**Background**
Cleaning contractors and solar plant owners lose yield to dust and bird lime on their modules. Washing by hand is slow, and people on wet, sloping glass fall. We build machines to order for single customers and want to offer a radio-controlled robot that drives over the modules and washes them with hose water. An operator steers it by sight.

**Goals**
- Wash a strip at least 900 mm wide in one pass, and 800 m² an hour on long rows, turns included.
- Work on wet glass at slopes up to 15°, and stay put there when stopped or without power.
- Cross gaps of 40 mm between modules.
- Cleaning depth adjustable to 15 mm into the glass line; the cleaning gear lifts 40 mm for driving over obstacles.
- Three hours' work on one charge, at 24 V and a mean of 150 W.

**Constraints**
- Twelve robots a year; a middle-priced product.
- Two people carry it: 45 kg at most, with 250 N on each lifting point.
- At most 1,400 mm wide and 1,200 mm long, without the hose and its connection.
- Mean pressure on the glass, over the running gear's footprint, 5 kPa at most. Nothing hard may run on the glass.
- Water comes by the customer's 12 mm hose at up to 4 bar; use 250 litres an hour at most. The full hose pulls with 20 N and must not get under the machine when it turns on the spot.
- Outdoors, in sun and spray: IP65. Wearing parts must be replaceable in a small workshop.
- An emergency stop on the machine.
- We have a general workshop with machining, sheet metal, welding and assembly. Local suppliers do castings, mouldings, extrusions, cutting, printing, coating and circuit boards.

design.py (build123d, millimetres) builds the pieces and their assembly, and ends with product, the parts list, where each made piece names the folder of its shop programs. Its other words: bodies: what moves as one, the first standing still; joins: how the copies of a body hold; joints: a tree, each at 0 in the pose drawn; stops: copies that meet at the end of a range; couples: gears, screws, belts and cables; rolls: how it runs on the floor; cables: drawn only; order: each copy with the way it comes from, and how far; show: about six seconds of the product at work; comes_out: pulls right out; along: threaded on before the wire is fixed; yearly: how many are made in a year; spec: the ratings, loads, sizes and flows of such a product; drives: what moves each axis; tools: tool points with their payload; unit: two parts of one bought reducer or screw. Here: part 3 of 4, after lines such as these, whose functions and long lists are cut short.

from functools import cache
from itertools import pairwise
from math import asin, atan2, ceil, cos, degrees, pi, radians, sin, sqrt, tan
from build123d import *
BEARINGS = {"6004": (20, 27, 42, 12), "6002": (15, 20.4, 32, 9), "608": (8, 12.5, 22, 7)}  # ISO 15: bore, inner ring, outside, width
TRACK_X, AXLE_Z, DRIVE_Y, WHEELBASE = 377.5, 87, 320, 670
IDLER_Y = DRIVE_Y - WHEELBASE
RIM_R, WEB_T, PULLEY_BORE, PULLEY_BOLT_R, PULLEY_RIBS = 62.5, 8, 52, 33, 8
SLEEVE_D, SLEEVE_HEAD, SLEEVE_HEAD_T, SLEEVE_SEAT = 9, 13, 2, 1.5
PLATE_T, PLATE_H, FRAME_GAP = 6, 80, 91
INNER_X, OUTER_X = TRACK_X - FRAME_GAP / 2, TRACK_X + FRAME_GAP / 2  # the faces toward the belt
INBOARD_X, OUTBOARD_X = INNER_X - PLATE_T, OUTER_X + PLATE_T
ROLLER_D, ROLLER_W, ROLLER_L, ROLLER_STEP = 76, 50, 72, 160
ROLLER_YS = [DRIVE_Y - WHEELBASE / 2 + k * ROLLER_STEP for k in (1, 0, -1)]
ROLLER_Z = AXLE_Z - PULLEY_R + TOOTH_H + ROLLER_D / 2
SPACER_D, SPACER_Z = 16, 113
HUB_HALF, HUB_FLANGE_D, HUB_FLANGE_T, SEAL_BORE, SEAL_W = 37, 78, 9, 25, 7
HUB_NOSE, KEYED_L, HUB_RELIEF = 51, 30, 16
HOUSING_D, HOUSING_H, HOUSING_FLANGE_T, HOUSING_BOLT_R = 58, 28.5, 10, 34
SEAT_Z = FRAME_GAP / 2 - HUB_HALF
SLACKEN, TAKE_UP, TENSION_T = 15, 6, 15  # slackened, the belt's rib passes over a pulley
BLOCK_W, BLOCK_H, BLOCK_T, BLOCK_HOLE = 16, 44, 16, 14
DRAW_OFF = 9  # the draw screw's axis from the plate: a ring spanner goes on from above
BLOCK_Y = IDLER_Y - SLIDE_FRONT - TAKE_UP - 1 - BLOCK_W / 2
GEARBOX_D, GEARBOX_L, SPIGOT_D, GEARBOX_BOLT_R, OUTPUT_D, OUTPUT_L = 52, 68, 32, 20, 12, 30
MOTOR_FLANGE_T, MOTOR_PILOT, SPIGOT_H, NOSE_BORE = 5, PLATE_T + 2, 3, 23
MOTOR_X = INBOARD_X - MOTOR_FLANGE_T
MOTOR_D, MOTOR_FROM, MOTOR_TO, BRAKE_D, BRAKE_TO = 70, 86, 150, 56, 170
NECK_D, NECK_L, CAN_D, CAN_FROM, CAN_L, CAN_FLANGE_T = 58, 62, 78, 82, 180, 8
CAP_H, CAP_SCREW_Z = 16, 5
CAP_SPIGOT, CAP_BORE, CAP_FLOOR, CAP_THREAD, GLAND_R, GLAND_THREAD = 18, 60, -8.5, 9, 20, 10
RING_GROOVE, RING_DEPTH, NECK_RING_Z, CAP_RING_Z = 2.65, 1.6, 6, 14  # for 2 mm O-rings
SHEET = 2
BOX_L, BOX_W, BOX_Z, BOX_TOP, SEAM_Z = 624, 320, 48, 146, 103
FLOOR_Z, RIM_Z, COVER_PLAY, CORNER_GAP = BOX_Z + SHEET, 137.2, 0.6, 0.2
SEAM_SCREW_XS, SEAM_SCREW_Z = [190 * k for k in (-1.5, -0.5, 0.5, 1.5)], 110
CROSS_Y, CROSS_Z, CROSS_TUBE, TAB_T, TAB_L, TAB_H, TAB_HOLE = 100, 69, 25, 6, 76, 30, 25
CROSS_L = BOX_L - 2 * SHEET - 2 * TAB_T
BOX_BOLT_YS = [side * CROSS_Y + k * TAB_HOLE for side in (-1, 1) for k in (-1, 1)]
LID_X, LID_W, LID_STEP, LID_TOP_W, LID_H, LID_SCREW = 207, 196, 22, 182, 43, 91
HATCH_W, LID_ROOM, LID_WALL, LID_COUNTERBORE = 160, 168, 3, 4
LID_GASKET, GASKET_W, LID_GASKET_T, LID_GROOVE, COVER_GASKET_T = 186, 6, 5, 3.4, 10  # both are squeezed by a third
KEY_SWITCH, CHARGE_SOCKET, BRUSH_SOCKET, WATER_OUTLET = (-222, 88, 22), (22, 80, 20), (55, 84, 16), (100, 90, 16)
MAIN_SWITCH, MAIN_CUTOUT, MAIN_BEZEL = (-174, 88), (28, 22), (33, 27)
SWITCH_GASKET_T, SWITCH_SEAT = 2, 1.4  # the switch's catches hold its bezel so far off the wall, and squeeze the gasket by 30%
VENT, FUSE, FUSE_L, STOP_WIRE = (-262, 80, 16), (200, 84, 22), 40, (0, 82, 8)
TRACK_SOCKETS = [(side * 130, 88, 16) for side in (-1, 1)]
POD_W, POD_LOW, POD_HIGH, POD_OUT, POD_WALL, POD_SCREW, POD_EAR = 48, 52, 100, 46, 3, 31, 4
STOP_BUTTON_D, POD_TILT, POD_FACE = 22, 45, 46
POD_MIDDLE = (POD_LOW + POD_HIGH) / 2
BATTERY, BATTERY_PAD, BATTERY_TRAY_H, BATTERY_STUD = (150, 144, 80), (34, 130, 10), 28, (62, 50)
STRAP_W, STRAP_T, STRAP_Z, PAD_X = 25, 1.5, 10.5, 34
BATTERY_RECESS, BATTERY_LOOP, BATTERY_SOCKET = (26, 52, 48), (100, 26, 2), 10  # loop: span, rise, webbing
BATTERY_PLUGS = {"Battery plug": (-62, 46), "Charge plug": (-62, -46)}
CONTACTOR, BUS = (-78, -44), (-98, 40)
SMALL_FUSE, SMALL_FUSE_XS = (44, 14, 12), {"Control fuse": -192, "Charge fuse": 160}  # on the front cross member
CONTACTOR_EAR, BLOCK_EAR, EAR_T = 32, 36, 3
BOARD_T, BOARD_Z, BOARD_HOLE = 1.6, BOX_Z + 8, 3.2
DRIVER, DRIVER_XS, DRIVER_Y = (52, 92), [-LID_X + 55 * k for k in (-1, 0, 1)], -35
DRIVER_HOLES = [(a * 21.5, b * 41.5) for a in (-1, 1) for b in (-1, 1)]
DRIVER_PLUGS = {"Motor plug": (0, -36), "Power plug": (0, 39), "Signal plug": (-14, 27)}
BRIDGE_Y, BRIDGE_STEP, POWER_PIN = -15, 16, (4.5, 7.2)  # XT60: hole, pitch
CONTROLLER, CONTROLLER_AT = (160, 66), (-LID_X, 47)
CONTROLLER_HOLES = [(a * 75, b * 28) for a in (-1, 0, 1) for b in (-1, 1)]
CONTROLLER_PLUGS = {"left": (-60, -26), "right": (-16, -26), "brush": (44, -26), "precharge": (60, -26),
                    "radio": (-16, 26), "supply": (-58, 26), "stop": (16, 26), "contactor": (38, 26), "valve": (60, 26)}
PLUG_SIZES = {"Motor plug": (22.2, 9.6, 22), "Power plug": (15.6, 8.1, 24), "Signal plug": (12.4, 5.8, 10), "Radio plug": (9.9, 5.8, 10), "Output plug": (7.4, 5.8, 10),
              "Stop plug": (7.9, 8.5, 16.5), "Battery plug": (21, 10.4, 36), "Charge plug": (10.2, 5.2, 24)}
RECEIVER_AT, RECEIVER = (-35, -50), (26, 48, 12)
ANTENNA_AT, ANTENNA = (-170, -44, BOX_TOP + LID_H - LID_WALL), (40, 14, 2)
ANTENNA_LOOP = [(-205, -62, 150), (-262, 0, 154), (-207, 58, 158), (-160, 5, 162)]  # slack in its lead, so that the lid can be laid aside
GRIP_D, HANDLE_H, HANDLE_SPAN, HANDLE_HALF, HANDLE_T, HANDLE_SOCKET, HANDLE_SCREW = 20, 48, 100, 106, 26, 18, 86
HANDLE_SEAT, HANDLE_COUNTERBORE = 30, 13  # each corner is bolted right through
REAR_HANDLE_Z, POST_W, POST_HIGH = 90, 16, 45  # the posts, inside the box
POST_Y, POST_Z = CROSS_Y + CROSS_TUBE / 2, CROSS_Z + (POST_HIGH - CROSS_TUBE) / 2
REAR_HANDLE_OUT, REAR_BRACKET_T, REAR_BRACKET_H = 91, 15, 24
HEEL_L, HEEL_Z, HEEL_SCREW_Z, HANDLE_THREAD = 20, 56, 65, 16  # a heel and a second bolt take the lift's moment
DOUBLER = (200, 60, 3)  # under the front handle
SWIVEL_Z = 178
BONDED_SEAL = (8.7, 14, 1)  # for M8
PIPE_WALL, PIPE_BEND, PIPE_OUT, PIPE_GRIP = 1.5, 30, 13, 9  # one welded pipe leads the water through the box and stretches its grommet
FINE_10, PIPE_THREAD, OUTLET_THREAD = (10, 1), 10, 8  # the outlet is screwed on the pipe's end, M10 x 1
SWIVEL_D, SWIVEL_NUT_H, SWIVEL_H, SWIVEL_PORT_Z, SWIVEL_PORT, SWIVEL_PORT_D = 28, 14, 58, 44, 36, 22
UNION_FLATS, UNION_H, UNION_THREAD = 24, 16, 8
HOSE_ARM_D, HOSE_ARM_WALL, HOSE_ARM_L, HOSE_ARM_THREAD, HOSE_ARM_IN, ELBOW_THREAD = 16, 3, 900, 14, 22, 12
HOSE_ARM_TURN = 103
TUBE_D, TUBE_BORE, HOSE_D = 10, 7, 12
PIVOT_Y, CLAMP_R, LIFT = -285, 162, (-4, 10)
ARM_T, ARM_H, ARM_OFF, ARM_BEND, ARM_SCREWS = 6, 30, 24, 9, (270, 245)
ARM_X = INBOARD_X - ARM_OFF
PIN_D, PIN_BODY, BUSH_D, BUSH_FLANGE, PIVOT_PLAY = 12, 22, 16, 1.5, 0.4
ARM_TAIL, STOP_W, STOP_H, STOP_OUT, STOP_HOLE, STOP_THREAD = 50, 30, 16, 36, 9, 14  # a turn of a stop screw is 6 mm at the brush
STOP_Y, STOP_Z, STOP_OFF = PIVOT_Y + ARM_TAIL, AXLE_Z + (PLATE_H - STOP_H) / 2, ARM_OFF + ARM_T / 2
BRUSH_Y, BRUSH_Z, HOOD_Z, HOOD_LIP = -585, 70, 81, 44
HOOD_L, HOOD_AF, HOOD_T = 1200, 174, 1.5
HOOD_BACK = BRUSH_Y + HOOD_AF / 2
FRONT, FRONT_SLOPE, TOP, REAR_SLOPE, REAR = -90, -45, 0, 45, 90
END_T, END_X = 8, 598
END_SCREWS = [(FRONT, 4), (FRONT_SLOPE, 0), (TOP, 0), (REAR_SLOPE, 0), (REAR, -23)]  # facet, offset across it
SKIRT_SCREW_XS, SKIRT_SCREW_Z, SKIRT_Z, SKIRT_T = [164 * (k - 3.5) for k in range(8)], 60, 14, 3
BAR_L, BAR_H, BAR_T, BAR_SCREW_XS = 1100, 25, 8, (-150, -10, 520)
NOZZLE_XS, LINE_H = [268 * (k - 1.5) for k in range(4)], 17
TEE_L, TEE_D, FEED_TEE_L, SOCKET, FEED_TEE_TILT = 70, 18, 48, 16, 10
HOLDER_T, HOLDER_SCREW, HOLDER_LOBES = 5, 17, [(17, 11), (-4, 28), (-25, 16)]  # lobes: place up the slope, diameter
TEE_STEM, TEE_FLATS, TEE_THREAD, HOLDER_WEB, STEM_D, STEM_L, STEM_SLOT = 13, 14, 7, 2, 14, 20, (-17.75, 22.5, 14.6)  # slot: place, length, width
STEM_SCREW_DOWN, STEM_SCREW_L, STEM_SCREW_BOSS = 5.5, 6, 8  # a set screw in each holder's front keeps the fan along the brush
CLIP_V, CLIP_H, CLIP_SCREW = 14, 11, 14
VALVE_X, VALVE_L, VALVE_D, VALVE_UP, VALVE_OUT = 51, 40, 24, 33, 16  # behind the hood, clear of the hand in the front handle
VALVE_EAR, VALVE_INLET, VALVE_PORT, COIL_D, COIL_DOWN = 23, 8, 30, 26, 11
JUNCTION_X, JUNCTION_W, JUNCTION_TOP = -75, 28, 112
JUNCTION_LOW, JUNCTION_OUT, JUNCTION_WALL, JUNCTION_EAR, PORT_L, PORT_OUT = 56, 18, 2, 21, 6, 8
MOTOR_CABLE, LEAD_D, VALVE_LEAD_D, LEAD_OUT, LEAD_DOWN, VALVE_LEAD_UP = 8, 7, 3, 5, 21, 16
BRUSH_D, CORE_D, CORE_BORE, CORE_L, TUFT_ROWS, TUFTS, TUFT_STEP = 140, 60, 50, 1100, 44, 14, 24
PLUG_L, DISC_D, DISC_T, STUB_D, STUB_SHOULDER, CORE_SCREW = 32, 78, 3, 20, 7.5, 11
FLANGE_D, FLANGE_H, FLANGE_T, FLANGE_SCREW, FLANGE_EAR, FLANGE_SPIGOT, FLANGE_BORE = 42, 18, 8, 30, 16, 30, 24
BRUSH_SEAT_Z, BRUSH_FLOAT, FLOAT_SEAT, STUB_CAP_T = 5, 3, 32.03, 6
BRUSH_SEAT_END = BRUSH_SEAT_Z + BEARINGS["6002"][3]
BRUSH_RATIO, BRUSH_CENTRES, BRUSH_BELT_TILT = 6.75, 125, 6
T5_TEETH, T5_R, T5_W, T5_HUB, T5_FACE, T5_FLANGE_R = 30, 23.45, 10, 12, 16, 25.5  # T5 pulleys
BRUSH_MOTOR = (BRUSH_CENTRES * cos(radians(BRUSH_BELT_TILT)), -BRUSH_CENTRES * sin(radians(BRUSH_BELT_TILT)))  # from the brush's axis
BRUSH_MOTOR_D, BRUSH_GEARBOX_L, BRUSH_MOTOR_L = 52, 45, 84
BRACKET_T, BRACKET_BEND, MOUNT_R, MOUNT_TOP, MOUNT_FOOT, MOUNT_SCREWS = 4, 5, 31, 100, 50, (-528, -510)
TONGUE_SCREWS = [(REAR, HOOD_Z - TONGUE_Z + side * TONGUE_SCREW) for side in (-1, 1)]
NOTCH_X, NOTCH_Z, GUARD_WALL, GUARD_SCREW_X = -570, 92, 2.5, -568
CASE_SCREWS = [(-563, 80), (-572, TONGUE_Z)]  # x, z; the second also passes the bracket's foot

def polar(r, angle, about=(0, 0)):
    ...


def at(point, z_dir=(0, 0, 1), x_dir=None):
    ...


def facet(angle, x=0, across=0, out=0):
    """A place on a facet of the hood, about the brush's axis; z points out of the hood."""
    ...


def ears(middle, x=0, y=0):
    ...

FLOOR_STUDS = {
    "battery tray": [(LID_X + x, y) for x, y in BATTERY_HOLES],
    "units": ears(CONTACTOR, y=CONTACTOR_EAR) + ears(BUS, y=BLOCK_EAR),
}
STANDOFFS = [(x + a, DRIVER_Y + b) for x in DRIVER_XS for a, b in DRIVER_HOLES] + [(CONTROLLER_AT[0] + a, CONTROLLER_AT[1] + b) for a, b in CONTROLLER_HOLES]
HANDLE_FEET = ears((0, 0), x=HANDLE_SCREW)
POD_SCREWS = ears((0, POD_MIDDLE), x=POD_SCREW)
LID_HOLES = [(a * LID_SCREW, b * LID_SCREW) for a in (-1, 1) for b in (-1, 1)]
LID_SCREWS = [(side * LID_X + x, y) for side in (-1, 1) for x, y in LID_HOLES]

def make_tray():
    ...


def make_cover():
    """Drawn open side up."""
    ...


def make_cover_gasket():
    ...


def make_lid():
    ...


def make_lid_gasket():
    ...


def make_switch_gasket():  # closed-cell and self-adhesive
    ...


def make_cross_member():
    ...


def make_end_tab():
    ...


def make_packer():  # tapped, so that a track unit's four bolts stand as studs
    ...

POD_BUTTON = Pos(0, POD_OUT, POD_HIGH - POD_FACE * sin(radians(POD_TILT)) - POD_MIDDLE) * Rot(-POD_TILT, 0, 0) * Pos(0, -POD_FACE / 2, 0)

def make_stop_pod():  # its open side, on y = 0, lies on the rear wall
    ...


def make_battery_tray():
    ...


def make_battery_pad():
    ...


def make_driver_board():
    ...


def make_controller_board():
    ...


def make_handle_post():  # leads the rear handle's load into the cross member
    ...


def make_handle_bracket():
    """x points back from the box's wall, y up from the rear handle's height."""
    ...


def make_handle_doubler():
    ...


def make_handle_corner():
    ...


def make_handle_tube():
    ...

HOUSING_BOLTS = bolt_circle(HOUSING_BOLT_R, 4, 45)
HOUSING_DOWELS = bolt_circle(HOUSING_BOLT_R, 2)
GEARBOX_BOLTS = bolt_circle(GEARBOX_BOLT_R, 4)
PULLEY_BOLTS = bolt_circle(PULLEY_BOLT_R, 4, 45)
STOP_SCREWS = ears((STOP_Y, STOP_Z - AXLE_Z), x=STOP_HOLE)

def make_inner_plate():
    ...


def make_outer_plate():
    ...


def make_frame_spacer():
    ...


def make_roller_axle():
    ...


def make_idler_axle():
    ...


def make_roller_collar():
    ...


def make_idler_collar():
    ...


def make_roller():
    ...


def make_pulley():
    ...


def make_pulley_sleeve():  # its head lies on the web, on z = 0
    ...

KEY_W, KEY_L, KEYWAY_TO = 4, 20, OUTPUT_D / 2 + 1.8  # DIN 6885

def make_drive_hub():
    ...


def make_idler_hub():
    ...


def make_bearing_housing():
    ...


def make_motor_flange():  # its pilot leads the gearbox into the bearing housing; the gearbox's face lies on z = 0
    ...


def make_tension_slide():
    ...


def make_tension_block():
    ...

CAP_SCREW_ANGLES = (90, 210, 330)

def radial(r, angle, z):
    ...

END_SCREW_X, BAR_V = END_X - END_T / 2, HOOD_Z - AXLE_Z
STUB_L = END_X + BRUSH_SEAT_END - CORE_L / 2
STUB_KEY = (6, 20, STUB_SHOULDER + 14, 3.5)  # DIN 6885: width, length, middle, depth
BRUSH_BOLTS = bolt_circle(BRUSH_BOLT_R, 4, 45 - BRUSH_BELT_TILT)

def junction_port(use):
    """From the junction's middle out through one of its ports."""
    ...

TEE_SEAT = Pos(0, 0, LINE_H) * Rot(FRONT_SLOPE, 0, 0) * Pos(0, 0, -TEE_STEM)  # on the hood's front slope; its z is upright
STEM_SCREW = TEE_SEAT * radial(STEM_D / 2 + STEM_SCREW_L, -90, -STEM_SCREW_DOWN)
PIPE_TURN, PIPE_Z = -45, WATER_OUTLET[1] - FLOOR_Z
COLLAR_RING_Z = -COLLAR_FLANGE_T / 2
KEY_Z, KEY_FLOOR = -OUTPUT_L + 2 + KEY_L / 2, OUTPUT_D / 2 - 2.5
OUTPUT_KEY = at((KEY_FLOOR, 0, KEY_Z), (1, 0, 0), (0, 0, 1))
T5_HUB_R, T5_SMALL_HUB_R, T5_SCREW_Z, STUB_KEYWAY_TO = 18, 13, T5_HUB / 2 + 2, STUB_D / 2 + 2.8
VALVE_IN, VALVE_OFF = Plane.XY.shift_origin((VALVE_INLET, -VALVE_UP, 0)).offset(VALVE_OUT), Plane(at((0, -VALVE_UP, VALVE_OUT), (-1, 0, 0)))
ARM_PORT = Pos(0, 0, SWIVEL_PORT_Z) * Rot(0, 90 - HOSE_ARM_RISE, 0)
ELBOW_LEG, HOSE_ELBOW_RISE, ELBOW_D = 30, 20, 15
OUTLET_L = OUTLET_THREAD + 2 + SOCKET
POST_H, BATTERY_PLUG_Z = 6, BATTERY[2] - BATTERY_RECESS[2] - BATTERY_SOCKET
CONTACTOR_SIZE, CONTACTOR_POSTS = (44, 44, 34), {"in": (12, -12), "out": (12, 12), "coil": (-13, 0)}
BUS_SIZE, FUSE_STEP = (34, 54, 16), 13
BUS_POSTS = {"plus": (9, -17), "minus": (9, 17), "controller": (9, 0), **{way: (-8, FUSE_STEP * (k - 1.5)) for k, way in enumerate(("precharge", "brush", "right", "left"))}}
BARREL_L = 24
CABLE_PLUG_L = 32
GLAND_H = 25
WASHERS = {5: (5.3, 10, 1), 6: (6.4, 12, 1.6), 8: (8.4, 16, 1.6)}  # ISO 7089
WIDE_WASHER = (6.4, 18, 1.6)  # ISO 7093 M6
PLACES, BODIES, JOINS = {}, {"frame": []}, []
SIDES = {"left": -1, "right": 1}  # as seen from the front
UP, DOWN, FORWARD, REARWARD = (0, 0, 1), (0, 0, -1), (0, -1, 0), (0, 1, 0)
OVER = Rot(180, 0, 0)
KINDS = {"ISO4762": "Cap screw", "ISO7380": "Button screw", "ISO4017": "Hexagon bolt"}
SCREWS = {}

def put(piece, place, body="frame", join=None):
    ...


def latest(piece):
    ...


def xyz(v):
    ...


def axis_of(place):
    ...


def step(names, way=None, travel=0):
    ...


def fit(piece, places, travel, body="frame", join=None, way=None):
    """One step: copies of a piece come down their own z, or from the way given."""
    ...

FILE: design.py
def screw(standard, d, length, places, body="frame"):
    name = f"{KINDS[standard]} M{d}x{length}"
    SCREWS[name] = (standard, d, length)
    return fit(name, places, length + 2, body)


def button(d, length, places, body="frame"):
    return screw("ISO7380", d, length, places, body)


def group(name, steps, way, travel):
    return [{"group": name, "steps": [{"put": steps[0]["put"]}, *steps[1:]]}, step("@" + name, way, travel)]


def spread(place, points, z=0):
    return [place * Pos(x, y, z) for x, y in points]


def bearing(number, place, seat, inner_body, outer_body, shaft=None):
    """Pressed into its seat; the inner ring goes with the shaft."""
    rings = [put(f"Bearing {number} outer ring", place, outer_body, (seat, "press")), put(f"Bearing {number} inner ring", place, inner_body, shaft and (shaft, "press"))]
    return step(rings, axis_of(place), 24)


def bearing_in_acetal(number, place, seat, inner_body, outer_body, shaft=None):
    ring = fit(f"Tolerance ring {number}", place, 12, outer_body, (seat, "press"))
    return [ring, bearing(number, place, ring["put"][0], inner_body, outer_body, shaft)]


def wall(side, x, z, out=0):
    """A place on the box's front (-1) or rear (1) wall, pointing out."""
    return at((x, side * (BOX_W / 2 + out), z), (0, side, 0))


def across(s, x, y, z=AXLE_Z, way=1):
    """A place on the left (-1) or right (1) side, pointing outboard (way 1) or inboard (-1)."""
    return at((s * x, y, z), (s * way, 0, 0))


def handle(name, place, body):
    corners = [place * Rot(0, 0, turn) for turn in (0, 180)]
    steps = [fit("Handle tube", place * at((0, 0, HANDLE_H), (1, 0, 0)), 0, body)]
    for corner in corners:
        steps.append(fit("Handle corner", corner, HANDLE_SOCKET + 2, body, (latest("Handle tube"), "glue"), Plane(corner).x_dir))
    seats = spread(place, HANDLE_FEET, HANDLE_SEAT)
    bolts = [fit("Washer M6", seats, HANDLE_H, body), screw("ISO4762", 6, 45, [seat * Pos(0, 0, WASHERS[6][2]) for seat in seats], body)]
    return [*group(name, steps, axis_of(place), 70), *bolts]


STOP_POD = Pos(0, BOX_W / 2, POD_MIDDLE)
OUTLET = wall(-1, *WATER_OUTLET[:2], PIPE_OUT - OUTLET_THREAD)


def chassis():
    tray = put("Tray", Pos(0, 0, BOX_Z))
    pressed = (tray, "press")
    steps = [step(tray)]
    for side, more in ((-1, []), (1, POD_SCREWS)):
        steps.append(fit("Blind nut M4", [wall(side, x, z, -SHEET) * OVER for x, z in [(x, SEAM_SCREW_Z) for x in SEAM_SCREW_XS] + more], 5, join=pressed))
    steps.append(fit("Stud M4x10", spread(Pos(0, 0, BOX_Z), sum(FLOOR_STUDS.values(), [])), 14, join=pressed, way=DOWN))
    steps.append(fit("Standoff M3x8", spread(Pos(0, 0, BOX_Z), STANDOFFS), 10, join=pressed, way=DOWN))
    corners = [Pos(a * BOX_L / 2, b * BOX_W / 2, BOX_Z) * Rot(0, 0, 90 * k) for k, (a, b) in enumerate(((1, 1), (-1, 1), (-1, -1), (1, -1)))]
    steps.append({"put": [put("Corner seal", corner, join=(tray, "glue")) for corner in corners], "in_place": "poured"})
    steps += [fit(piece, wall(side, *hole[:2]), 8, join=(tray, "snap")) for piece, side, hole in (("Pipe grommet", -1, WATER_OUTLET), ("Grommet", 1, STOP_WIRE))]
    fittings = [("Key switch", -1, KEY_SWITCH), ("Charge socket", -1, CHARGE_SOCKET), ("Brush socket", -1, BRUSH_SOCKET),
                ("Vent", 1, VENT), ("Fuse holder", 1, FUSE), *[("Track socket", 1, socket) for socket in TRACK_SOCKETS]]
    for piece, side, (x, z, d) in fittings:
        barrel = FUSE_L if piece == "Fuse holder" else BARREL_L
        steps += [fit(piece, wall(side, x, z), barrel + 2), fit(f"Lock nut M{d}", wall(side, x, z, -SHEET) * OVER, barrel + 2)]
    steps += [fit("Switch gasket", wall(-1, *MAIN_SWITCH), 5, join=(tray, "glue")), fit("Main switch", wall(-1, *MAIN_SWITCH, SWITCH_SEAT), BARREL_L + 2, join=(tray, "snap"))]
    seat = STOP_POD * POD_BUTTON
    parts = [fit("Stop pod", STOP_POD, 0), {"put": [put("Lock nut M22", seat * OVER * Pos(0, 0, POD_WALL))], "path": [xyz(axis_of(seat) * -6), [0, -POD_OUT, 0]]}, fit("Stop button", seat, BARREL_L + 2)]
    steps += [*group("stop button", parts, REARWARD, 10), button(4, 10, [wall(1, x, z, POD_EAR) for x, z in POD_SCREWS])]
    for name, y in (("front", -CROSS_Y), ("rear", CROSS_Y)):  # tacked in the tray, so that they fit it, then TIG welded
        weldment, welded = [fit("Cross member", Pos(0, y, CROSS_Z), 0)], (latest("Cross member"), "weld")
        weldment += [fit("End tab", across(s, CROSS_L / 2, y, CROSS_Z), 10, join=welded) for s in (-1, 1)]
        if name == "rear":
            weldment.append(fit("Handle post", [at((x, POST_Y, POST_Z), REARWARD) for x, _ in HANDLE_FEET], 10, join=welded))
        steps += group(f"{name} cross member", weldment, UP, 100)
    steps[-1] = {"put": ["@rear cross member"], "path": [[0, 0, 3], [0, -12, 0], [0, 0, 100]]}  # its posts slide in under the wall's nuts
    steps.append(fit("Handle bracket", [at((x - REAR_BRACKET_T / 2, BOX_W / 2, REAR_HANDLE_Z), (1, 0, 0)) for x, _ in HANDLE_FEET], 10, way=REARWARD))
    posts = [at((x, POST_Y, REAR_HANDLE_Z), FORWARD) for x, _ in HANDLE_FEET]
    steps += [fit("Washer M6", posts, 5), screw("ISO4762", 6, 60, [p * Pos(0, 0, WASHERS[6][2]) for p in posts])]
    steps += [screw("ISO4762", 6, 35, [wall(1, x, HEEL_SCREW_Z, HEEL_L) for x, _ in HANDLE_FEET]), *handle("rear handle", wall(1, 0, REAR_HANDLE_Z, REAR_HANDLE_OUT), "frame")]

    # No water joint lies inside the box: riser and pipe are TIG welded and pressure tested before they go in
    pipe = Pos(0, 0, WATER_OUTLET[1])
    parts = [fit("Riser", Pos(0, 0, FLOOR_Z), 0), fit("Water pipe", pipe, 8, join=("Riser-1", "weld"), way=(*polar(1, PIPE_TURN), 0))]
    steps += [{"group": "riser", "steps": [step("Riser-1"), parts[1]]}, {"put": ["@riser"], "path": [[0, PIPE_OUT + 12, 0], [0, 0, 150]]}]
    foot = Pos(0, 0, BOX_Z) * OVER
    return [*steps, fit("Bonded seal", foot, 5), button(8, 12, foot * Pos(0, 0, BONDED_SEAL[2])), fit("Water outlet", OUTLET, OUTLET_THREAD + 2)]

def track(name, s):
    """A whole track unit, built and run in on the bench; it goes on the box by its four studs."""
    out, into = (s, 0, 0), (-s, 0, 0)
    drive, idler, spin = f"{name} drive", f"{name} idler", f"{name} rotor"
    motor = at((s * MOTOR_X, DRIVE_Y, AXLE_Z), into, (0, -s, 0))
    wheel, front = (at((s * TRACK_X, y, AXLE_Z), out, (0, -s, 0)) for y in (DRIVE_Y, IDLER_Y))
    hub = put("Drive hub", wheel, drive)

    def housing(place, way):
        steps = [fit("Bearing housing", place, 0)]
        steps.append(bearing("6004", place * Pos(0, 0, SEAT_Z), latest("Bearing housing"), drive, "frame", hub))
        steps.append(fit("Shaft seal", place * Pos(0, 0, HOUSING_H - SEAL_W - 0.5), 10, join=(latest("Bearing housing"), "press")))
        return group(latest("Bearing housing"), steps, way, HUB_NOSE)

    def dowels(place, plate):
        return fit("Dowel 4x12", spread(place, HOUSING_DOWELS, -PLATE_T), 14, join=(plate, "press"))

    def pulley(place, body):
        seats = spread(place, PULLEY_BOLTS, WEB_T / 2)
        steps = [fit("Pulley", place, 0, body), fit("Pulley sleeve", seats, 45, body, (latest("Pulley"), "press"))]
        return [*group(latest("Pulley"), steps, out, 80), screw("ISO4762", 5, 20, [seat * Pos(0, 0, SLEEVE_HEAD_T) for seat in seats], body)]

    def tensioner(x, way):
        slide, block = (across(s, x, y, way=way) for y in (IDLER_Y, BLOCK_Y))
        head = at((s * (x + way * DRAW_OFF), BLOCK_Y - BLOCK_W / 2, AXLE_Z), FORWARD, UP)
        return [fit("Tension slide", slide, 15), screw("ISO4017", 8, 35, slide * Pos(0, 0, TENSION_T)), fit("Tension block", block, 15),
                button(5, 25, spread(block, ears((0, 0), y=BLOCK_HOLE), BLOCK_T)), screw("ISO4017", 6, 45, head)]

    def rod_screws(x, way):
        return [button(d, 16, [across(s, x, y, z, way) for y in ROLLER_YS]) for d, z in ((5, ROLLER_Z), (6, SPACER_Z))]

    # The drive wheel is built first. Each bearing goes into its housing by its outer ring, and on the hub by its inner ring,
    # under a press tube of 26 x 20.5 that passes the housing's open back: no force goes through the balls
    inner_seat, outer_seat = across(s, INNER_X, DRIVE_Y), across(s, OUTER_X, DRIVE_Y, way=-1)
    parts = [step(hub), *pulley(wheel, drive), *housing(inner_seat, into), *housing(outer_seat, out)]

    # The inner plate takes the wheel on its dowels, then the gearmotor; the wheel is still free, and is turned until its keyway meets the key
    plate = put("Inner plate", at((s * (INBOARD_X + PLATE_T / 2) - PLATE_T / 2, 0, AXLE_Z), (1, 0, 0)))
    bench = [step(plate), dowels(inner_seat, plate), *group(f"{name} drive wheel", parts, out, 20)]
    module = [fit("Motor cover", motor, 0), {"put": [put("O-ring 51x2", motor * Pos(0, 0, NECK_RING_Z))], "in_place": "opened"}]
    unit = [put(piece, motor, body) for piece, body in (("Track gearbox", "frame"), ("Track motor", "frame"), ("Track brake", "frame"), ("Track output shaft", drive), ("Track rotor", spin))]
    module += [step(unit, into, CAN_L + OUTPUT_L + 5), fit("Key 4x4x20", motor * OUTPUT_KEY, 4, drive, (latest("Track output shaft"), "press"))]
    module += [fit("Motor flange", motor, OUTPUT_L + 2, way=out), button(5, 20, spread(motor * OVER, GEARBOX_BOLTS, MOTOR_FLANGE_T + MOTOR_PILOT))]
    cap = motor * Pos(0, 0, CAN_L)
    module += group(f"{name} cap", [fit("Motor cap", cap, 0), {"put": [put("O-ring 70x2", cap * Pos(0, 0, -CAP_RING_Z))], "in_place": "opened"}, fit("Gland M16", cap * Pos(0, -GLAND_R, CAP_H), 10)], into, 25)
    module += [button(3, 10, cap * radial(CAN_D / 2, angle, -CAP_SCREW_Z)) for angle in CAP_SCREW_ANGLES]
    bench += group(f"{name} motor", module, into, OUTPUT_L + 2)
    # A ball-end driver reaches these four screws along the cover's neck. With them out and its lead unplugged, the motor pulls off however the braked wheel stands
    for seat in spread(motor, HOUSING_BOLTS, CAN_FLANGE_T):
        aside = (seat.position - (motor * Pos(0, 0, CAN_FLANGE_T)).position) / 2
        bench.append({"put": screw("ISO4762", 5, 30, seat)["put"], "path": [xyz(Vector(into) * 32), xyz(aside)]})
    axles, spacers = (fit(piece, [across(s, INNER_X, y, z) for y in ROLLER_YS], 20) for piece, z in (("Roller axle", ROLLER_Z), ("Frame spacer", SPACER_Z)))
    steps = [*bench, axles, spacers, *rod_screws(INBOARD_X, -1)]  # with high-strength locker: the outer screws always let go first
    steps += [fit("Pivot pin", across(s, INBOARD_X, PIVOT_Y, way=-1), 20), button(6, 16, across(s, INNER_X, PIVOT_Y))]
    steps += [fit("Stop block", across(s, INBOARD_X, STOP_Y, STOP_Z, -1), 20), button(5, 16, [across(s, INNER_X, y, STOP_Z) for y, _ in STOP_SCREWS])]
    steps.append(fit("Packer", [across(s, BOX_L / 2, y, CROSS_Z) for y in (-CROSS_Y, CROSS_Y)], 20, way=into))
    steps.append(button(8, 40, [across(s, INNER_X, y, CROSS_Z) for y in BOX_BOLT_YS]))

    # Running gear
    steps.append(fit("Roller collar", [across(s, INNER_X, y, ROLLER_Z) for y in ROLLER_YS], FRAME_GAP + 2))
    for k, y in enumerate(ROLLER_YS, 1):
        place, body = across(s, TRACK_X, y, ROLLER_Z), f"{name} roller {k}"
        parts = [fit("Roller", place, 0, body)]
        for end in (place, place * OVER):
            parts += bearing_in_acetal("608", end * Pos(0, 0, ROLLER_L / 2 - BEARINGS["608"][3]), latest("Roller"), "frame", body, axles["put"][k - 1])
        steps += group(body, parts, out, FRAME_GAP + 2)
    steps.append(fit("Roller collar", [across(s, OUTER_X, y, ROLLER_Z, -1) for y in ROLLER_YS], 12, way=out))
    parts, axle = [fit("Idler hub", front, 0, idler)], fit("Idler axle", across(s, INNER_X, IDLER_Y), FRAME_GAP + 2)
    parts += [bearing("6004", end * Pos(0, 0, HUB_HALF - BEARINGS["6004"][3]), latest("Idler hub"), "frame", idler, latest("Idler axle")) for end in (front, front * OVER)]
    parts += [*pulley(front, idler), axle]
    parts += [fit("Idler collar", across(s, x, IDLER_Y, way=way), 12, way=(-s * way, 0, 0)) for x, way in ((INNER_X, 1), (OUTER_X, -1))]
    steps += [*group(f"{name} idler wheel", parts, out, FRAME_GAP + 10), *tensioner(INBOARD_X, -1)]
    loop = at((s * TRACK_X, DRIVE_Y - WHEELBASE / 2, AXLE_Z), (1, 0, 0), (0, s, 0))
    steps.append({"put": [put("Track belt", loop), put("Track tread", loop)], "in_place": "wound"})

    # All the outer plate's screws are outside: with it off, the belt comes off
    plate, outside = put("Outer plate", at((s * (OUTER_X + PLATE_T / 2) - PLATE_T / 2, 0, AXLE_Z), (1, 0, 0))), across(s, OUTBOARD_X, DRIVE_Y)
    bench = [step(plate), dowels(outer_seat, plate), fit("Hub plug", outside, 10, join=(plate, "snap"))]
    steps += [*group(f"{name} outer frame", bench, out, 40), button(5, 16, spread(outside, HOUSING_BOLTS)), *rod_screws(OUTBOARD_X, 1), *tensioner(OUTBOARD_X, 1)]
    return [*group(f"{name} track", steps, out, 240), fit("Nut M8", [across(s, CROSS_L / 2, y, CROSS_Z, -1) for y in BOX_BOLT_YS], 16)]


FLOOR = Pos(0, 0, FLOOR_Z)
BOARD_TOP, BATTERY_Z = BOARD_Z + BOARD_T, FLOOR_Z + SHEET + BATTERY_PAD[2]
CHANNELS = dict(zip(("left", "right", "brush"), DRIVER_XS))
CONTROLLER_KINDS = {use: "Signal plug" if use in CHANNELS else {"radio": "Radio plug", "stop": "Stop plug"}.get(use, "Output plug") for use in CONTROLLER_PLUGS}  # the stop button's plug fits no other socket


def board(piece, place, mounting, plugs):
    steps = [fit(piece, place, 0)]
    steps += [fit(kind, place * Pos(*spot, BOARD_T), 10, join=(latest(piece), "solder")) for kind, spot in plugs]
    return [*group(latest(piece), steps, UP, 100), button(3, 5, spread(place, mounting, BOARD_T))]


def box_inside():
    steps = [fit("Battery tray", FLOOR * Pos(LID_X, 0, 0), 100), fit("Nut M4", spread(FLOOR, FLOOR_STUDS["battery tray"], SHEET), 12)]
    steps += [fit(piece, FLOOR * Pos(*spot), 100) for piece, spot in (("Contactor", CONTACTOR), ("Distribution block", BUS))]
    steps.append(fit("Nut M4", spread(FLOOR, FLOOR_STUDS["units"], EAR_T), 12))
    steps.append(fit("Thermal pad", spread(FLOOR, [(x, DRIVER_Y + BRIDGE_Y) for x in DRIVER_XS]), 100, join=("Tray-1", "glue")))
    for x in DRIVER_XS:
        steps += board("Driver board", Pos(x, DRIVER_Y, BOARD_Z), DRIVER_HOLES, DRIVER_PLUGS.items())
    steps += board("Controller board", Pos(*CONTROLLER_AT, BOARD_Z), CONTROLLER_HOLES, [(CONTROLLER_KINDS[use], spot) for use, spot in CONTROLLER_PLUGS.items()])
    steps += [fit(piece, Pos(x, -CROSS_Y, CROSS_Z + CROSS_TUBE / 2), 70, join=("Cross member-1", "glue")) for piece, x in SMALL_FUSE_XS.items()]  # adhesive base
    steps.append(fit("Receiver", FLOOR * Pos(*RECEIVER_AT), 100, join=("Tray-1", "glue")))  # foam tape
    steps.append(fit("Battery pad", spread(FLOOR, ears((LID_X, 0), x=PAD_X), SHEET), 100, join=("Battery tray-1", "glue")))
    steps.append(fit("Battery", Pos(LID_X, 0, BATTERY_Z), 100))
    steps.append({"put": [put("Battery strap", FLOOR * Pos(LID_X, 0, 0), join=("Battery-1", "tie"))], "in_place": "tied"})
    JOINS.append(["Battery strap-1", "Battery tray-1", "tie"])
    return steps + [fit(kind, Pos(LID_X + x, y, BATTERY_Z + BATTERY_PLUG_Z) * Rot(0, 0, 90), BATTERY_SOCKET + 2, join=("Battery-1", "press")) for kind, (x, y) in BATTERY_PLUGS.items()]


SWIVEL = Pos(0, 0, SWIVEL_Z) * Rot(0, 0, HOSE_ARM_TURN)
HOSE_ELBOW = SWIVEL * ARM_PORT * Pos(0, 0, SWIVEL_PORT - HOSE_ARM_IN + HOSE_ARM_L - ELBOW_THREAD) * Rot(0, 0, 90)


def box_outside():
    cover = Pos(0, 0, BOX_TOP) * OVER
    parts = [fit("Cover", cover, 0), fit("Blind nut M4", spread(cover, LID_SCREWS, SHEET), 5, join=("Cover-1", "press"))]
    parts.append(fit("Cover gasket", cover * Pos(0, 0, SHEET), 50, join=("Cover-1", "glue")))
    bush = Pos(0, 0, BOX_TOP - SHEET)
    parts += [fit("Riser bush", bush, 10, join=("Cover-1", "glue"), way=DOWN), {"put": [put("O-ring 22x2", bush * Pos(0, 0, COLLAR_RING_Z))], "in_place": "opened"}]
    steps = group("cover", parts, UP, 100)
    steps += [button(4, 10, [wall(side, x, SEAM_SCREW_Z, SHEET + COVER_PLAY) for x in SEAM_SCREW_XS]) for side in (-1, 1)]
    for name, s in SIDES.items():
        place = Pos(s * LID_X, 0, BOX_TOP)
        parts = [fit("Lid", place, 0), fit("Lid gasket", place * Pos(0, 0, LID_GROOVE - LID_GASKET_T), 6, join=(latest("Lid"), "glue"), way=DOWN)]
        if name == "left":
            parts.append(fit("Antenna", Pos(ANTENNA_AT), LID_H, join=("Lid-1", "glue"), way=DOWN))
        steps += [*group(f"{name} lid", parts, UP, 20), screw("ISO4762", 4, 25, spread(place, LID_HOLES, LID_STEP - LID_COUNTERBORE))]
    return steps


def hose_arm():
    port = SWIVEL * ARM_PORT * Pos(0, 0, SWIVEL_PORT)
    steps = [step([put("Swivel spindle", SWIVEL), put("Swivel head", SWIVEL, "swivel")], UP, 15)]
    parts = [fit("Hose arm", port * Pos(0, 0, -HOSE_ARM_IN), 0, "swivel"), fit("Hose elbow", HOSE_ELBOW, 15, "swivel")]
    parts.append(fit("Union nut", port * Pos(0, 0, -UNION_THREAD), HOSE_ARM_IN + 10, "swivel", ("Hose arm-1", "crimp"), -axis_of(port)))
    return [*steps, *group("hose arm", parts, axis_of(port), HOSE_ARM_IN + 2)]


HOOD = Pos(0, BRUSH_Y, BRUSH_Z)
FEED_TEE = HOOD * facet(FRONT_SLOPE, 0, 0, LINE_H) * Rot(-FEED_TEE_TILT, 0, 0)
VALVE, CLIP = HOOD * facet(REAR, VALVE_X, BAR_V), HOOD * facet(TOP, 0, CLIP_V)
JUNCTION = HOOD * facet(REAR, JUNCTION_X, BAR_V)
BRUSH_DRIVE = at((-CORE_L / 2, BRUSH_Y, BRUSH_Z), (1, 0, 0))
BRUSH_GEARMOTOR = BRUSH_DRIVE * Pos(*BRUSH_MOTOR)
UNIT = "brush unit"


def bolted(places, thickness, length, behind=0):
    """M4 screws through the hood, with their nuts inside."""
    return [button(4, length, [p * Pos(0, 0, thickness) for p in places], UNIT), fit("Nut M4", [p * OVER * Pos(0, 0, HOOD_T + behind) for p in places], 12, UNIT)]


def spray_bar():
    steps = [fit("Feed tee", FEED_TEE, 0, UNIT)]
    for s in SIDES.values():
        held, mouth = "Feed tee-1", FEED_TEE_L / 2
        for piece, x in (("Inner spray tube", NOZZLE_XS[2]), ("Outer spray tube", NOZZLE_XS[3])):
            line = HOOD * facet(FRONT_SLOPE, s * (mouth - SOCKET), 0, LINE_H) * at((0, 0, 0), (s, 0, 0))
            steps.append(fit(piece, line, SOCKET + 2, UNIT, (held, "press")))
            place = HOOD * facet(FRONT_SLOPE, s * x)
            parts = [fit("Nozzle holder", place, 0, UNIT), fit("Insert M3", place * STEM_SCREW, STEM_SCREW_L, UNIT, (latest("Nozzle holder"), "press"))]
            parts.append(fit("Nozzle tee", place * TEE_SEAT * Pos(0, 0, TEE_STEM), TEE_THREAD + 10, UNIT, (latest(piece), "press")))
            parts.append(fit("Nozzle stem", place * TEE_SEAT * OVER * Pos(0, 0, HOLDER_WEB), STEM_L, UNIT))
            held, mouth = latest("Nozzle tee"), x + TEE_L / 2
            steps += group(latest("Nozzle stem"), parts, (s, 0, 0), SOCKET + 2)
        steps.append(fit("End plug", HOOD * facet(FRONT_SLOPE, s * mouth, 0, LINE_H) * at((0, 0, 0), (s, 0, 0)), SOCKET + 2, UNIT, (held, "press")))
    nozzles = fit("Nozzle", [stem * Pos(0, 0, STEM_L) for stem in PLACES["Nozzle stem"]], TEE_THREAD + 2, UNIT)  # their slits lie along the brush
    locks = fit("Set screw M3x6", PLACES["Insert M3"], STEM_SCREW_L + 2, UNIT)
    return [*group("spray bar", steps, UP, 40), *bolted([HOOD * facet(FRONT_SLOPE, x, HOLDER_SCREW) for x in NOZZLE_XS], HOLDER_T, 14), nozzles, locks]


BRUSH_HUBS = [at((s * CORE_L / 2, BRUSH_Y, BRUSH_Z), (s, 0, 0), DOWN) for s in SIDES.values()]
STUB_KEY_FLOOR = STUB_D / 2 - STUB_KEY[3]


def roller():
    steps = [fit("Brush roller", at((0, BRUSH_Y, BRUSH_Z), (1, 0, 0), DOWN), 0, "brush")]
    for hub in BRUSH_HUBS:
        steps.append(fit("Brush hub", hub, PLUG_L + 2, "brush"))
        steps += [button(5, 16, hub * radial(CORE_D / 2, angle, -CORE_SCREW), "brush") for angle in (90, 270)]
    steps.append(fit("Key 6x6x20", BRUSH_HUBS[0] * radial(STUB_KEY_FLOOR, 0, STUB_KEY[2]), 8, "brush", ("Brush hub-1", "press")))
    return group("roller", steps, DOWN, 130)


def brush_drive():
    steps = [fit("Belt case", at((-HOOD_L / 2, BRUSH_Y, BRUSH_Z), (1, 0, 0)), 70, UNIT, way=(-1, 0, 0))]
    upper, lower = (HOOD * facet(REAR, x, HOOD_Z - z) for x, z in CASE_SCREWS)
    steps += bolted([upper], 0, 10, GUARD_WALL)
    steps.append(fit("Brush pulley", BRUSH_HUBS[0] * Pos(0, 0, STUB_SHOULDER), STUB_L, "brush"))
    steps.append(fit("Set screw M4x6", BRUSH_HUBS[0] * radial(STUB_KEY_FLOOR + STUB_KEY[0] + 6, 0, STUB_SHOULDER + T5_SCREW_Z), 22, "brush"))
    steps += [fit("Motor bracket", BRUSH_DRIVE, 20, UNIT, way=REARWARD), button(5, 16, [HOOD * facet(REAR, x, BAR_V, BRACKET_T) for x in MOUNT_SCREWS], UNIT)]
    steps += bolted([lower], BRACKET_T, 14, GUARD_WALL)
    parts = (("Brush gearbox", UNIT), ("Brush motor", UNIT), ("Brush output shaft", "brush pulley"), ("Brush rotor", "brush rotor"))
    steps.append(step([put(piece, BRUSH_GEARMOTOR, body) for piece, body in parts], (1, 0, 0), OUTPUT_L + 5))
    face, seats = BRUSH_GEARMOTOR * OVER, [BRUSH_GEARMOTOR * Pos(x, y, -BRACKET_T) * OVER for x, y in BRUSH_BOLTS]
    steps += [fit("Washer M5", seats, 5, UNIT), screw("ISO4017", 5, 12, [seat * Pos(0, 0, WASHERS[5][2]) for seat in seats], UNIT)]  # a spanner reaches them behind the pulley
    steps.append(fit("Key 4x4x20", BRUSH_GEARMOTOR * OUTPUT_KEY, 6, "brush pulley", ("Brush output shaft-1", "press")))
    steps.append(fit("Motor pulley", face * Pos(0, 0, STUB_SHOULDER), OUTPUT_L, "brush pulley"))
    steps.append(fit("Set screw M4x6", face * radial(KEY_FLOOR + KEY_W + 6, 0, STUB_SHOULDER + T5_SCREW_Z), 14, "brush pulley"))
    belt = BRUSH_DRIVE * Rot(0, 0, -BRUSH_BELT_TILT) * Pos(BRUSH_CENTRES / 2, 0, -STUB_SHOULDER - T5_HUB - T5_FACE / 2)
    return [*steps, {"put": [put("Brush belt", belt, UNIT)], "in_place": "wound"}]


def brush_unit():
    steps = [fit("Hood", HOOD, 0, UNIT), fit("Hood bar", HOOD * facet(REAR, 0, BAR_V, -HOOD_T), 70, UNIT, way=DOWN)]
    clips = [HOOD * facet(REAR, x, BAR_V) for x in BAR_SCREW_XS]
    steps += [fit("Lead clip", clips[:2], 15, UNIT), button(5, 10, [*[p * Pos(0, 0, 1.2) for p in clips[:2]], clips[2]], UNIT)]
    steps.append(fit("Skirt", HOOD * facet(FRONT, 0, SKIRT_SCREW_Z - HOOD_Z, -HOOD_T), 40, UNIT, way=DOWN))
    steps += [*bolted([HOOD * facet(FRONT, x, SKIRT_SCREW_Z - HOOD_Z) for x in SKIRT_SCREW_XS], 0, 10, SKIRT_T), *spray_bar()]
    steps += [fit("Tube clip", CLIP, 10, UNIT), *bolted(spread(CLIP, ears((0, 0), x=CLIP_SCREW)), EAR_T, 10)]
    slope = HOOD * facet(REAR_SLOPE)
    steps.append(fit("Handle doubler", slope * OVER * Pos(0, 0, HOOD_T), 20, UNIT))
    steps += [fit("Valve", VALVE, 10, UNIT), button(5, 12, spread(VALVE, ears((0, 0), x=VALVE_EAR), EAR_T), UNIT)]
    steps += [*handle("front handle", slope, UNIT), fit("Nut M6", spread(slope * OVER, HANDLE_FEET, HOOD_T + DOUBLER[2]), 12, UNIT)]
    steps.append(fit("Clinch nut M4", HOOD * facet(REAR, GUARD_SCREW_X, END_SCREWS[-1][1], -HOOD_T) * OVER, 5, UNIT, ("Hood-1", "press")))
    steps += [*roller(), *brush_drive()]
    parts = [fit("Lead junction", JUNCTION, 0, UNIT), {"put": [put("Potting", JUNCTION, UNIT, ("Lead junction-1", "glue"))], "in_place": "poured"}]
    steps += [*group("junction", parts, REARWARD, 10), button(5, 12, spread(JUNCTION, ears((0, 0), x=JUNCTION_EAR), EAR_T), UNIT)]
    for k, s in enumerate(SIDES.values(), 1):
        end = across(s, END_X, BRUSH_Y, BRUSH_Z)
        steps.append(fit("End plate", at((s * END_SCREW_X - END_T / 2, BRUSH_Y, BRUSH_Z), (1, 0, 0)), 30, UNIT, way=(s, 0, 0)))
        steps += [button(4, 10, HOOD * facet(angle, s * END_SCREW_X, v), UNIT) for angle, v in END_SCREWS if (s, angle) != (-1, REAR)]
        under, length = (BRACKET_T, 14) if s == SIDES["left"] else (0, 10)
        steps.append(button(4, length, [HOOD * facet(angle, s * END_SCREW_X, v, under) for angle, v in TONGUE_SCREWS], UNIT))
        seat = end * Pos(0, 0, BRUSH_SEAT_Z)
        if s == SIDES["left"]:
            parts = [fit("Brush housing", end, 0, UNIT), *bearing_in_acetal("6002", seat, "Brush housing-1", "brush", UNIT)]
            parts.append(fit("Circlip 34", end * Pos(0, 0, BRUSH_SEAT_END), 8, UNIT, ("Brush housing-1", "snap")))
        else:
            parts = [fit("Floating housing", end, 0, UNIT), step([put("Bearing 6002 outer ring", seat, UNIT), put("Bearing 6002 inner ring", seat, "brush")], (s, 0, 0), 24)]
        steps += [*group(f"brush bearing {k}", parts, (s, 0, 0), 25), button(5, 16, spread(end, ears((0, 0), x=FLANGE_SCREW), FLANGE_T), UNIT)]
        steps += [fit("Stub cap", end * Pos(0, 0, BRUSH_SEAT_END), 8, "brush"), screw("ISO4017", 6, 20, end * Pos(0, 0, BRUSH_SEAT_END + STUB_CAP_T), "brush")]
        JOINS.append([latest("Hexagon bolt M6x20"), f"Brush hub-{k}", "glue"])  # thread locker
    steps.append(fit("Belt guard", at((-HOOD_L / 2, BRUSH_Y, BRUSH_Z), (1, 0, 0)), 70, UNIT, way=REARWARD))
    steps.append(button(4, 12, [HOOD * facet(REAR, x, END_SCREWS[-1][1], 3) for x in (-END_SCREW_X, GUARD_SCREW_X)], UNIT))
    return group(UNIT, steps, FORWARD, 120)


def brush_arms():
    steps = []
    for name, s in SIDES.items():
        arm, clamp_y = across(s, ARM_X, PIVOT_Y, way=-1), PIVOT_Y - CLAMP_R
        parts = [fit("Brush arm", arm, 0, UNIT), fit("Pivot bush", arm, 10, UNIT, (latest("Brush arm"), "press"), (s, 0, 0))]
        steps += [*group(f"{name} arm", parts, (-s, 0, 0), 15), fit("Wide washer M6", arm * Pos(0, 0, ARM_T + PIVOT_PLAY), 5), button(6, 12, arm * Pos(0, 0, ARM_T + PIVOT_PLAY + WIDE_WASHER[2]))]
        steps.append(fit("Clamp spacer", across(s, ARM_X, clamp_y), 60, UNIT, way=UP))
        steps.append(fit("Carriage bolt M8x50", across(s, INNER_X, clamp_y), 52, UNIT))
        steps += [fit("Washer M8", arm * Pos(-CLAMP_R, 0, ARM_T), 18, UNIT), fit("Nut M8", arm * Pos(-CLAMP_R, 0, ARM_T + WASHERS[8][2]), 16, UNIT)]
        tail, stop = Pos(s * (INBOARD_X - STOP_OFF), STOP_Y, 0), f"{name} stop"  # it carries the unit while the clamps are slack
        parts = [screw("ISO4017", 6, 35, tail * Pos(0, 0, AXLE_Z + ARM_H / 2 + 35), stop), fit("Jam nut M6", tail * Pos(0, 0, STOP_Z + STOP_H / 2), 30, stop, way=DOWN)]
        steps += group(stop, parts, UP, 28)
    return steps


ORDER = [*chassis(), *track("left", -1), *track("right", 1), *box_inside(), *box_outside(), *brush_arms(), *brush_unit()]
ORDER.append(screw("ISO4762", 6, 16, [HOOD * facet(REAR, s * x, BAR_V, ARM_T) for s in SIDES.values() for x in ARM_SCREWS], UNIT))
ORDER += [fit("Brush plug", wall(-1, *BRUSH_SOCKET[:2], 3), 12), fit("Track plug", [wall(1, x, z, 3) for x, z, _ in TRACK_SOCKETS], 12), *hose_arm()]


# ---------------------------------------------------------------- cables and tubes, inside the box
def cable(d, finish, first, *rest):
    """Points are (x, y, z), or (body, point, direction); a plain point lies on the body before it and follows its neighbours."""
    points, body = [], "frame"
    for p in (first, *rest):
        body, spot, way = p if isinstance(tuple(p)[0], str) else (body, p, None)
        points.append((body, Vector(spot), way and Vector(way)))
    ways = [way or (spot - points[k - 1][1]).normalized() + (points[k + 1][1] - spot).normalized() for k, (_, spot, way) in enumerate(points)]
    return {"d": d, "finish": finish, "through": [[body, xyz(spot), xyz(way.normalized())] for (body, spot, _), way in zip(points, ways)]}


EAST, WEST = (1, 0, 0), (-1, 0, 0)


def post(unit, size, spot, way):
    return ("frame", (unit[0] + spot[0], unit[1] + spot[1], FLOOR_Z + size[2] + POST_H), way)


def battery(plug, y=0):
    return ("frame", (LID_X + BATTERY_PLUGS[plug][0], BATTERY_PLUGS[plug][1] + y, BATTERY_Z + BATTERY_PLUG_Z + PLUG_SIZES[plug][2]), UP)


def small_fuse(piece, side, way):
    return ("frame", (SMALL_FUSE_XS[piece] + side * 18, -CROSS_Y - SMALL_FUSE[1] / 2, CROSS_Z + (CROSS_TUBE + SMALL_FUSE[2]) / 2), way)


def contactor(pole, way):
    return post(CONTACTOR, CONTACTOR_SIZE, CONTACTOR_POSTS[pole], way)


def bus(pole, way):
    return post(BUS, BUS_SIZE, BUS_POSTS[pole], way)


def driver(channel, plug, way):
    return ("frame", (CHANNELS[channel] + DRIVER_PLUGS[plug][0], DRIVER_Y + DRIVER_PLUGS[plug][1], BOARD_TOP + PLUG_SIZES[plug][2]), way)


def controller(use, way):
    return ("frame", (CONTROLLER_AT[0] + CONTROLLER_PLUGS[use][0], CONTROLLER_AT[1] + CONTROLLER_PLUGS[use][1], BOARD_TOP + PLUG_SIZES[CONTROLLER_KINDS[use]][2]), way)


def terminal(side, fitting, way, x=0, z=0, depth=BARREL_L):
    return ("frame", (fitting[0] + x, side * (BOX_W / 2 - depth), fitting[1] + z), way)


def mouth(body, place, point, way):
    return (body, (place * Pos(point)).position, (place * Pos(way)).position - place.position)


def junction(use, way):
    """A cable's way through its port, in to the splices (DOWN) or out from them (UP)."""
    return [mouth(UNIT, JUNCTION * junction_port(use), (0, 0, z), way) for z in (0, JUNCTION_W / 2 + PORT_L)][:: way[2]]


def clipped(x):
    return (UNIT, (x, HOOD_BACK + LEAD_OUT, AXLE_Z - LEAD_DOWN), WEST)


def motor_lead(s):
    x, z, socket = s * (MOTOR_X - CAN_L - CAP_H), AXLE_Z - GLAND_R, TRACK_SOCKETS[(s + 1) // 2]
    return cable(MOTOR_CABLE, WHITE_TUBE, ("frame", (s * (MOTOR_X - BRAKE_TO), DRIVE_Y, z), (-s, 0, 0)), ("frame", (x - s * GLAND_H, DRIVE_Y, z), (-s, 0, 0)),
                 ("frame", (s * 68, 288, 60), FORWARD), (s * 102, 240, 67), terminal(1, socket, FORWARD, depth=-3 - CABLE_PLUG_L))


RED_WIRE, BLACK_WIRE, GREY_WIRE, WHITE_TUBE = "red plastic", "black rubber", "grey plastic", "white plastic"
HOSE_END = (HOSE_ELBOW * Pos(ELBOW_LEG, 0, HOSE_ELBOW_RISE)).position
CABLES = [
    cable(5, RED_WIRE, battery("Battery plug", 5.5), ("frame", (145, 69, 137), REARWARD), (166, 92, 131), (198, 96, 104), terminal(1, FUSE, REARWARD, 5, 4, FUSE_L)),
    cable(5, BLACK_WIRE, battery("Battery plug", -5.5), ("frame", (127, 41, 138), WEST), (40, 50, 128), (-62, 56, 108), bus("minus", DOWN)),
    cable(5, RED_WIRE, terminal(1, FUSE, FORWARD, -5, 4, FUSE_L), (174, 94, 98), (100, 80, 114), (-20, 66, 128), (-66, -10, 130), (-109, -77, 125), (-158, -102, 100), terminal(-1, MAIN_SWITCH, FORWARD, -7, 5)),
    cable(5, RED_WIRE, terminal(-1, MAIN_SWITCH, REARWARD, 7, 5), (-140, -106, 102), (-84, -76, 118), contactor("in", DOWN)),
    cable(5, RED_WIRE, contactor("out", UP), (-77, -4, 116), bus("plus", DOWN)),
    cable(7, BLACK_WIRE, bus("left", UP), (-149, 52, 112), (-217, 10, 121), driver("left", "Power plug", DOWN)),
    cable(7, BLACK_WIRE, bus("right", UP), (-128, 41, 112), (-183, 16, 114), driver("right", "Power plug", DOWN)),
    cable(7, BLACK_WIRE, bus("brush", UP), (-116, 27, 103), (-140, 11, 105), driver("brush", "Power plug", DOWN)),
    *[motor_lead(s) for s in SIDES.values()],
    cable(MOTOR_CABLE, WHITE_TUBE, terminal(1, TRACK_SOCKETS[0], FORWARD, depth=16), (-145, 102, 104), (-201, 37, 131), (-258, -38, 125), driver("left", "Motor plug", DOWN)),
    cable(MOTOR_CABLE, WHITE_TUBE, terminal(1, TRACK_SOCKETS[1], FORWARD, depth=16), (112, 102, 98), (0, 96, 112), (-101, 88, 126), (-169, 20, 139), (-204, -42, 122), driver("right", "Motor plug", DOWN)),
    cable(LEAD_D, BLACK_WIRE, terminal(-1, BRUSH_SOCKET, REARWARD, depth=16), (31, -108, 104), (-30, -116, 112), (-100, -118, 122), (-140, -90, 117), driver("brush", "Motor plug", DOWN)),
    cable(MOTOR_CABLE, BLACK_WIRE, terminal(-1, BRUSH_SOCKET, FORWARD, depth=-3 - CABLE_PLUG_L), (84, -330, 60), (54, -462, 62), clipped(BAR_SCREW_XS[1] + 8), clipped(BAR_SCREW_XS[1] - 8), *junction("lead", DOWN)),
    cable(LEAD_D, BLACK_WIRE, *junction("motor", UP), clipped(BAR_SCREW_XS[0] + 8), clipped(-ARM_X), mouth(UNIT, BRUSH_GEARMOTOR, (-16, 0, BRUSH_GEARBOX_L + BRUSH_MOTOR_L), DOWN)),
    cable(VALVE_LEAD_D, BLACK_WIRE, *junction("valve", UP), (-5, -474, 98), (UNIT, (VALVE_X - 16, -453, 88), EAST), mouth(UNIT, VALVE, (0, 0, VALVE_OUT + COIL_D / 2), DOWN)),

    *[cable(3, GREY_WIRE, controller(channel, UP), (x, 6, 86), driver(channel, "Signal plug", DOWN)) for channel, x in (("left", -272), ("right", -222), ("brush", -164))],
    cable(3, RED_WIRE, terminal(-1, MAIN_SWITCH, REARWARD, 7, -3), small_fuse("Control fuse", 1, REARWARD)),
    cable(3, RED_WIRE, small_fuse("Control fuse", -1, FORWARD), terminal(-1, KEY_SWITCH, FORWARD, 5, 3)),
    cable(3, RED_WIRE, terminal(-1, KEY_SWITCH, REARWARD, -5, 3), (-272, -90, 100), (-286, 30, 100), controller("supply", DOWN)),
    cable(3, BLACK_WIRE, bus("controller", UP), (-110, 66, 98), (-236, 80, 98), controller("supply", DOWN)),
    cable(4, GREY_WIRE, controller("stop", UP), (-168, 86, 96), (-60, 92, 98), (-10, 112, 92), terminal(1, STOP_WIRE, REARWARD, depth=6), terminal(1, STOP_WIRE, REARWARD, depth=0),
          mouth("frame", STOP_POD * POD_BUTTON, (0, -STOP_BUTTON_D / 2, -18), REARWARD)),
    cable(4, GREY_WIRE, controller("contactor", UP), (-162, 38, 98), (-117, -30, 125), contactor("coil", DOWN)),
    cable(3, RED_WIRE, bus("precharge", UP), ("frame", (-126, 21, 90), WEST), controller("precharge", DOWN)),
    cable(3, GREY_WIRE, controller("valve", UP), (-122, 76, 100), (-44, 14, 102), (-6, -56, 100), (46, -110, 94), terminal(-1, BRUSH_SOCKET, FORWARD, 3, 5, 16)),
    cable(4, GREY_WIRE, controller("radio", UP), (-190, 62, 106), (-70, 72, 92), (-38, 20, 64), ("frame", (RECEIVER_AT[0], RECEIVER_AT[1] + RECEIVER[1] / 2, FLOOR_Z + RECEIVER[2] / 2), FORWARD)),
    cable(2, BLACK_WIRE, ("frame", (RECEIVER_AT[0], RECEIVER_AT[1] - 16, FLOOR_Z + RECEIVER[2]), UP), (-60, -58, 126), (-134, -44, 138),
          *ANTENNA_LOOP, ("frame", Vector(ANTENNA_AT) - Vector(0, 0, ANTENNA[2]), UP)),
    cable(4, BLACK_WIRE, battery("Charge plug"), (147, -70, 128), (168, -108, 122), (178, -122, 102), small_fuse("Charge fuse", 1, REARWARD)),
    cable(4, BLACK_WIRE, small_fuse("Charge fuse", -1, FORWARD), (128, -126, 98), (100, -124, 108), (52, -112, 116), (26, -114, 94), terminal(-1, CHARGE_SOCKET, FORWARD, 0, 5)),
    cable(TUBE_D, WHITE_TUBE, mouth("frame", OUTLET, (0, 0, OUTLET_L), UP), (103, -290, 108), (80, -390, 122), mouth(UNIT, VALVE * VALVE_IN.location, (0, 0, VALVE_PORT), DOWN)),
    cable(TUBE_D, WHITE_TUBE, mouth(UNIT, VALVE * VALVE_OFF.location, (0, 0, VALVE_L / 2), UP), (-4, -503, 134), (-6, -540, 170), mouth(UNIT, CLIP, (0, 0, CLIP_H), FORWARD),
          mouth(UNIT, FEED_TEE, (0, FEED_TEE_L / 2 + 2, 0), FORWARD)),
    cable(HOSE_D, "#dcdcd8 plastic", mouth("swivel", HOSE_ELBOW, (ELBOW_LEG, 0, HOSE_ELBOW_RISE), EAST), HOSE_END + Vector(-170, 20, -70), HOSE_END + Vector(-340, 240, -220), ("swivel", (HOSE_END.X - 560, HOSE_END.Y + 470, 7), (-1, 0.4, 0))),
]

if __name__ == "__main__":
    assembly = Compound(children=[
        *[place * make_tray() for place in PLACES["Tray"]],  # Tray
        *[place * make_cover() for place in PLACES["Cover"]],  # Cover
        *[place * make_cover_gasket() for place in PLACES["Cover gasket"]],  # Cover gasket
        *[place * make_lid() for place in PLACES["Lid"]],  # Lid
        *[place * make_lid_gasket() for place in PLACES["Lid gasket"]],  # Lid gasket
        *[place * make_switch_gasket() for place in PLACES["Switch gasket"]],  # Switch gasket
        *[place * make_cross_member() for place in PLACES["Cross member"]],  # Cross member
        *[place * make_end_tab() for place in PLACES["End tab"]],  # End tab
        *[place * make_packer() for place in PLACES["Packer"]],  # Packer
        *[place * make_stop_pod() for place in PLACES["Stop pod"]],  # Stop pod
        *[place * make_battery_tray() for place in PLACES["Battery tray"]],  # Battery tray
        *[place * make_battery_pad() for place in PLACES["Battery pad"]],  # Battery pad
        *[place * make_driver_board() for place in PLACES["Driver board"]],  # Driver board
        *[place * make_controller_board() for place in PLACES["Controller board"]],  # Controller board
        *[place * make_handle_post() for place in PLACES["Handle post"]],  # Handle post
        *[place * make_handle_bracket() for place in PLACES["Handle bracket"]],  # Handle bracket
        *[place * make_handle_doubler() for place in PLACES["Handle doubler"]],  # Handle doubler
        *[place * make_handle_corner() for place in PLACES["Handle corner"]],  # Handle corner
        *[place * make_handle_tube() for place in PLACES["Handle tube"]],  # Handle tube
        *[place * make_inner_plate() for place in PLACES["Inner plate"]],  # Inner plate
        *[place * make_outer_plate() for place in PLACES["Outer plate"]],  # Outer plate
        *[place * make_frame_spacer() for place in PLACES["Frame spacer"]],  # Frame spacer
        *[place * make_roller_axle() for place in PLACES["Roller axle"]],  # Roller axle
        *[place * make_idler_axle() for place in PLACES["Idler axle"]],  # Idler axle
        *[place * make_roller_collar() for place in PLACES["Roller collar"]],  # Roller collar
        *[place * make_idler_collar() for place in PLACES["Idler collar"]],  # Idler collar
        *[place * make_roller() for place in PLACES["Roller"]],  # Roller
        *[place * make_pulley() for place in PLACES["Pulley"]],  # Pulley
        *[place * make_pulley_sleeve() for place in PLACES["Pulley sleeve"]],  # Pulley sleeve
        *[place * make_drive_hub() for place in PLACES["Drive hub"]],  # Drive hub
        *[place * make_idler_hub() for place in PLACES["Idler hub"]],  # Idler hub
        *[place * make_bearing_housing() for place in PLACES["Bearing housing"]],  # Bearing housing
        *[place * make_tension_slide() for place in PLACES["Tension slide"]],  # Tension slide
        *[place * make_tension_block() for place in PLACES["Tension block"]],  # Tension block
        *[place * make_motor_flange() for place in PLACES["Motor flange"]],  # Motor flange
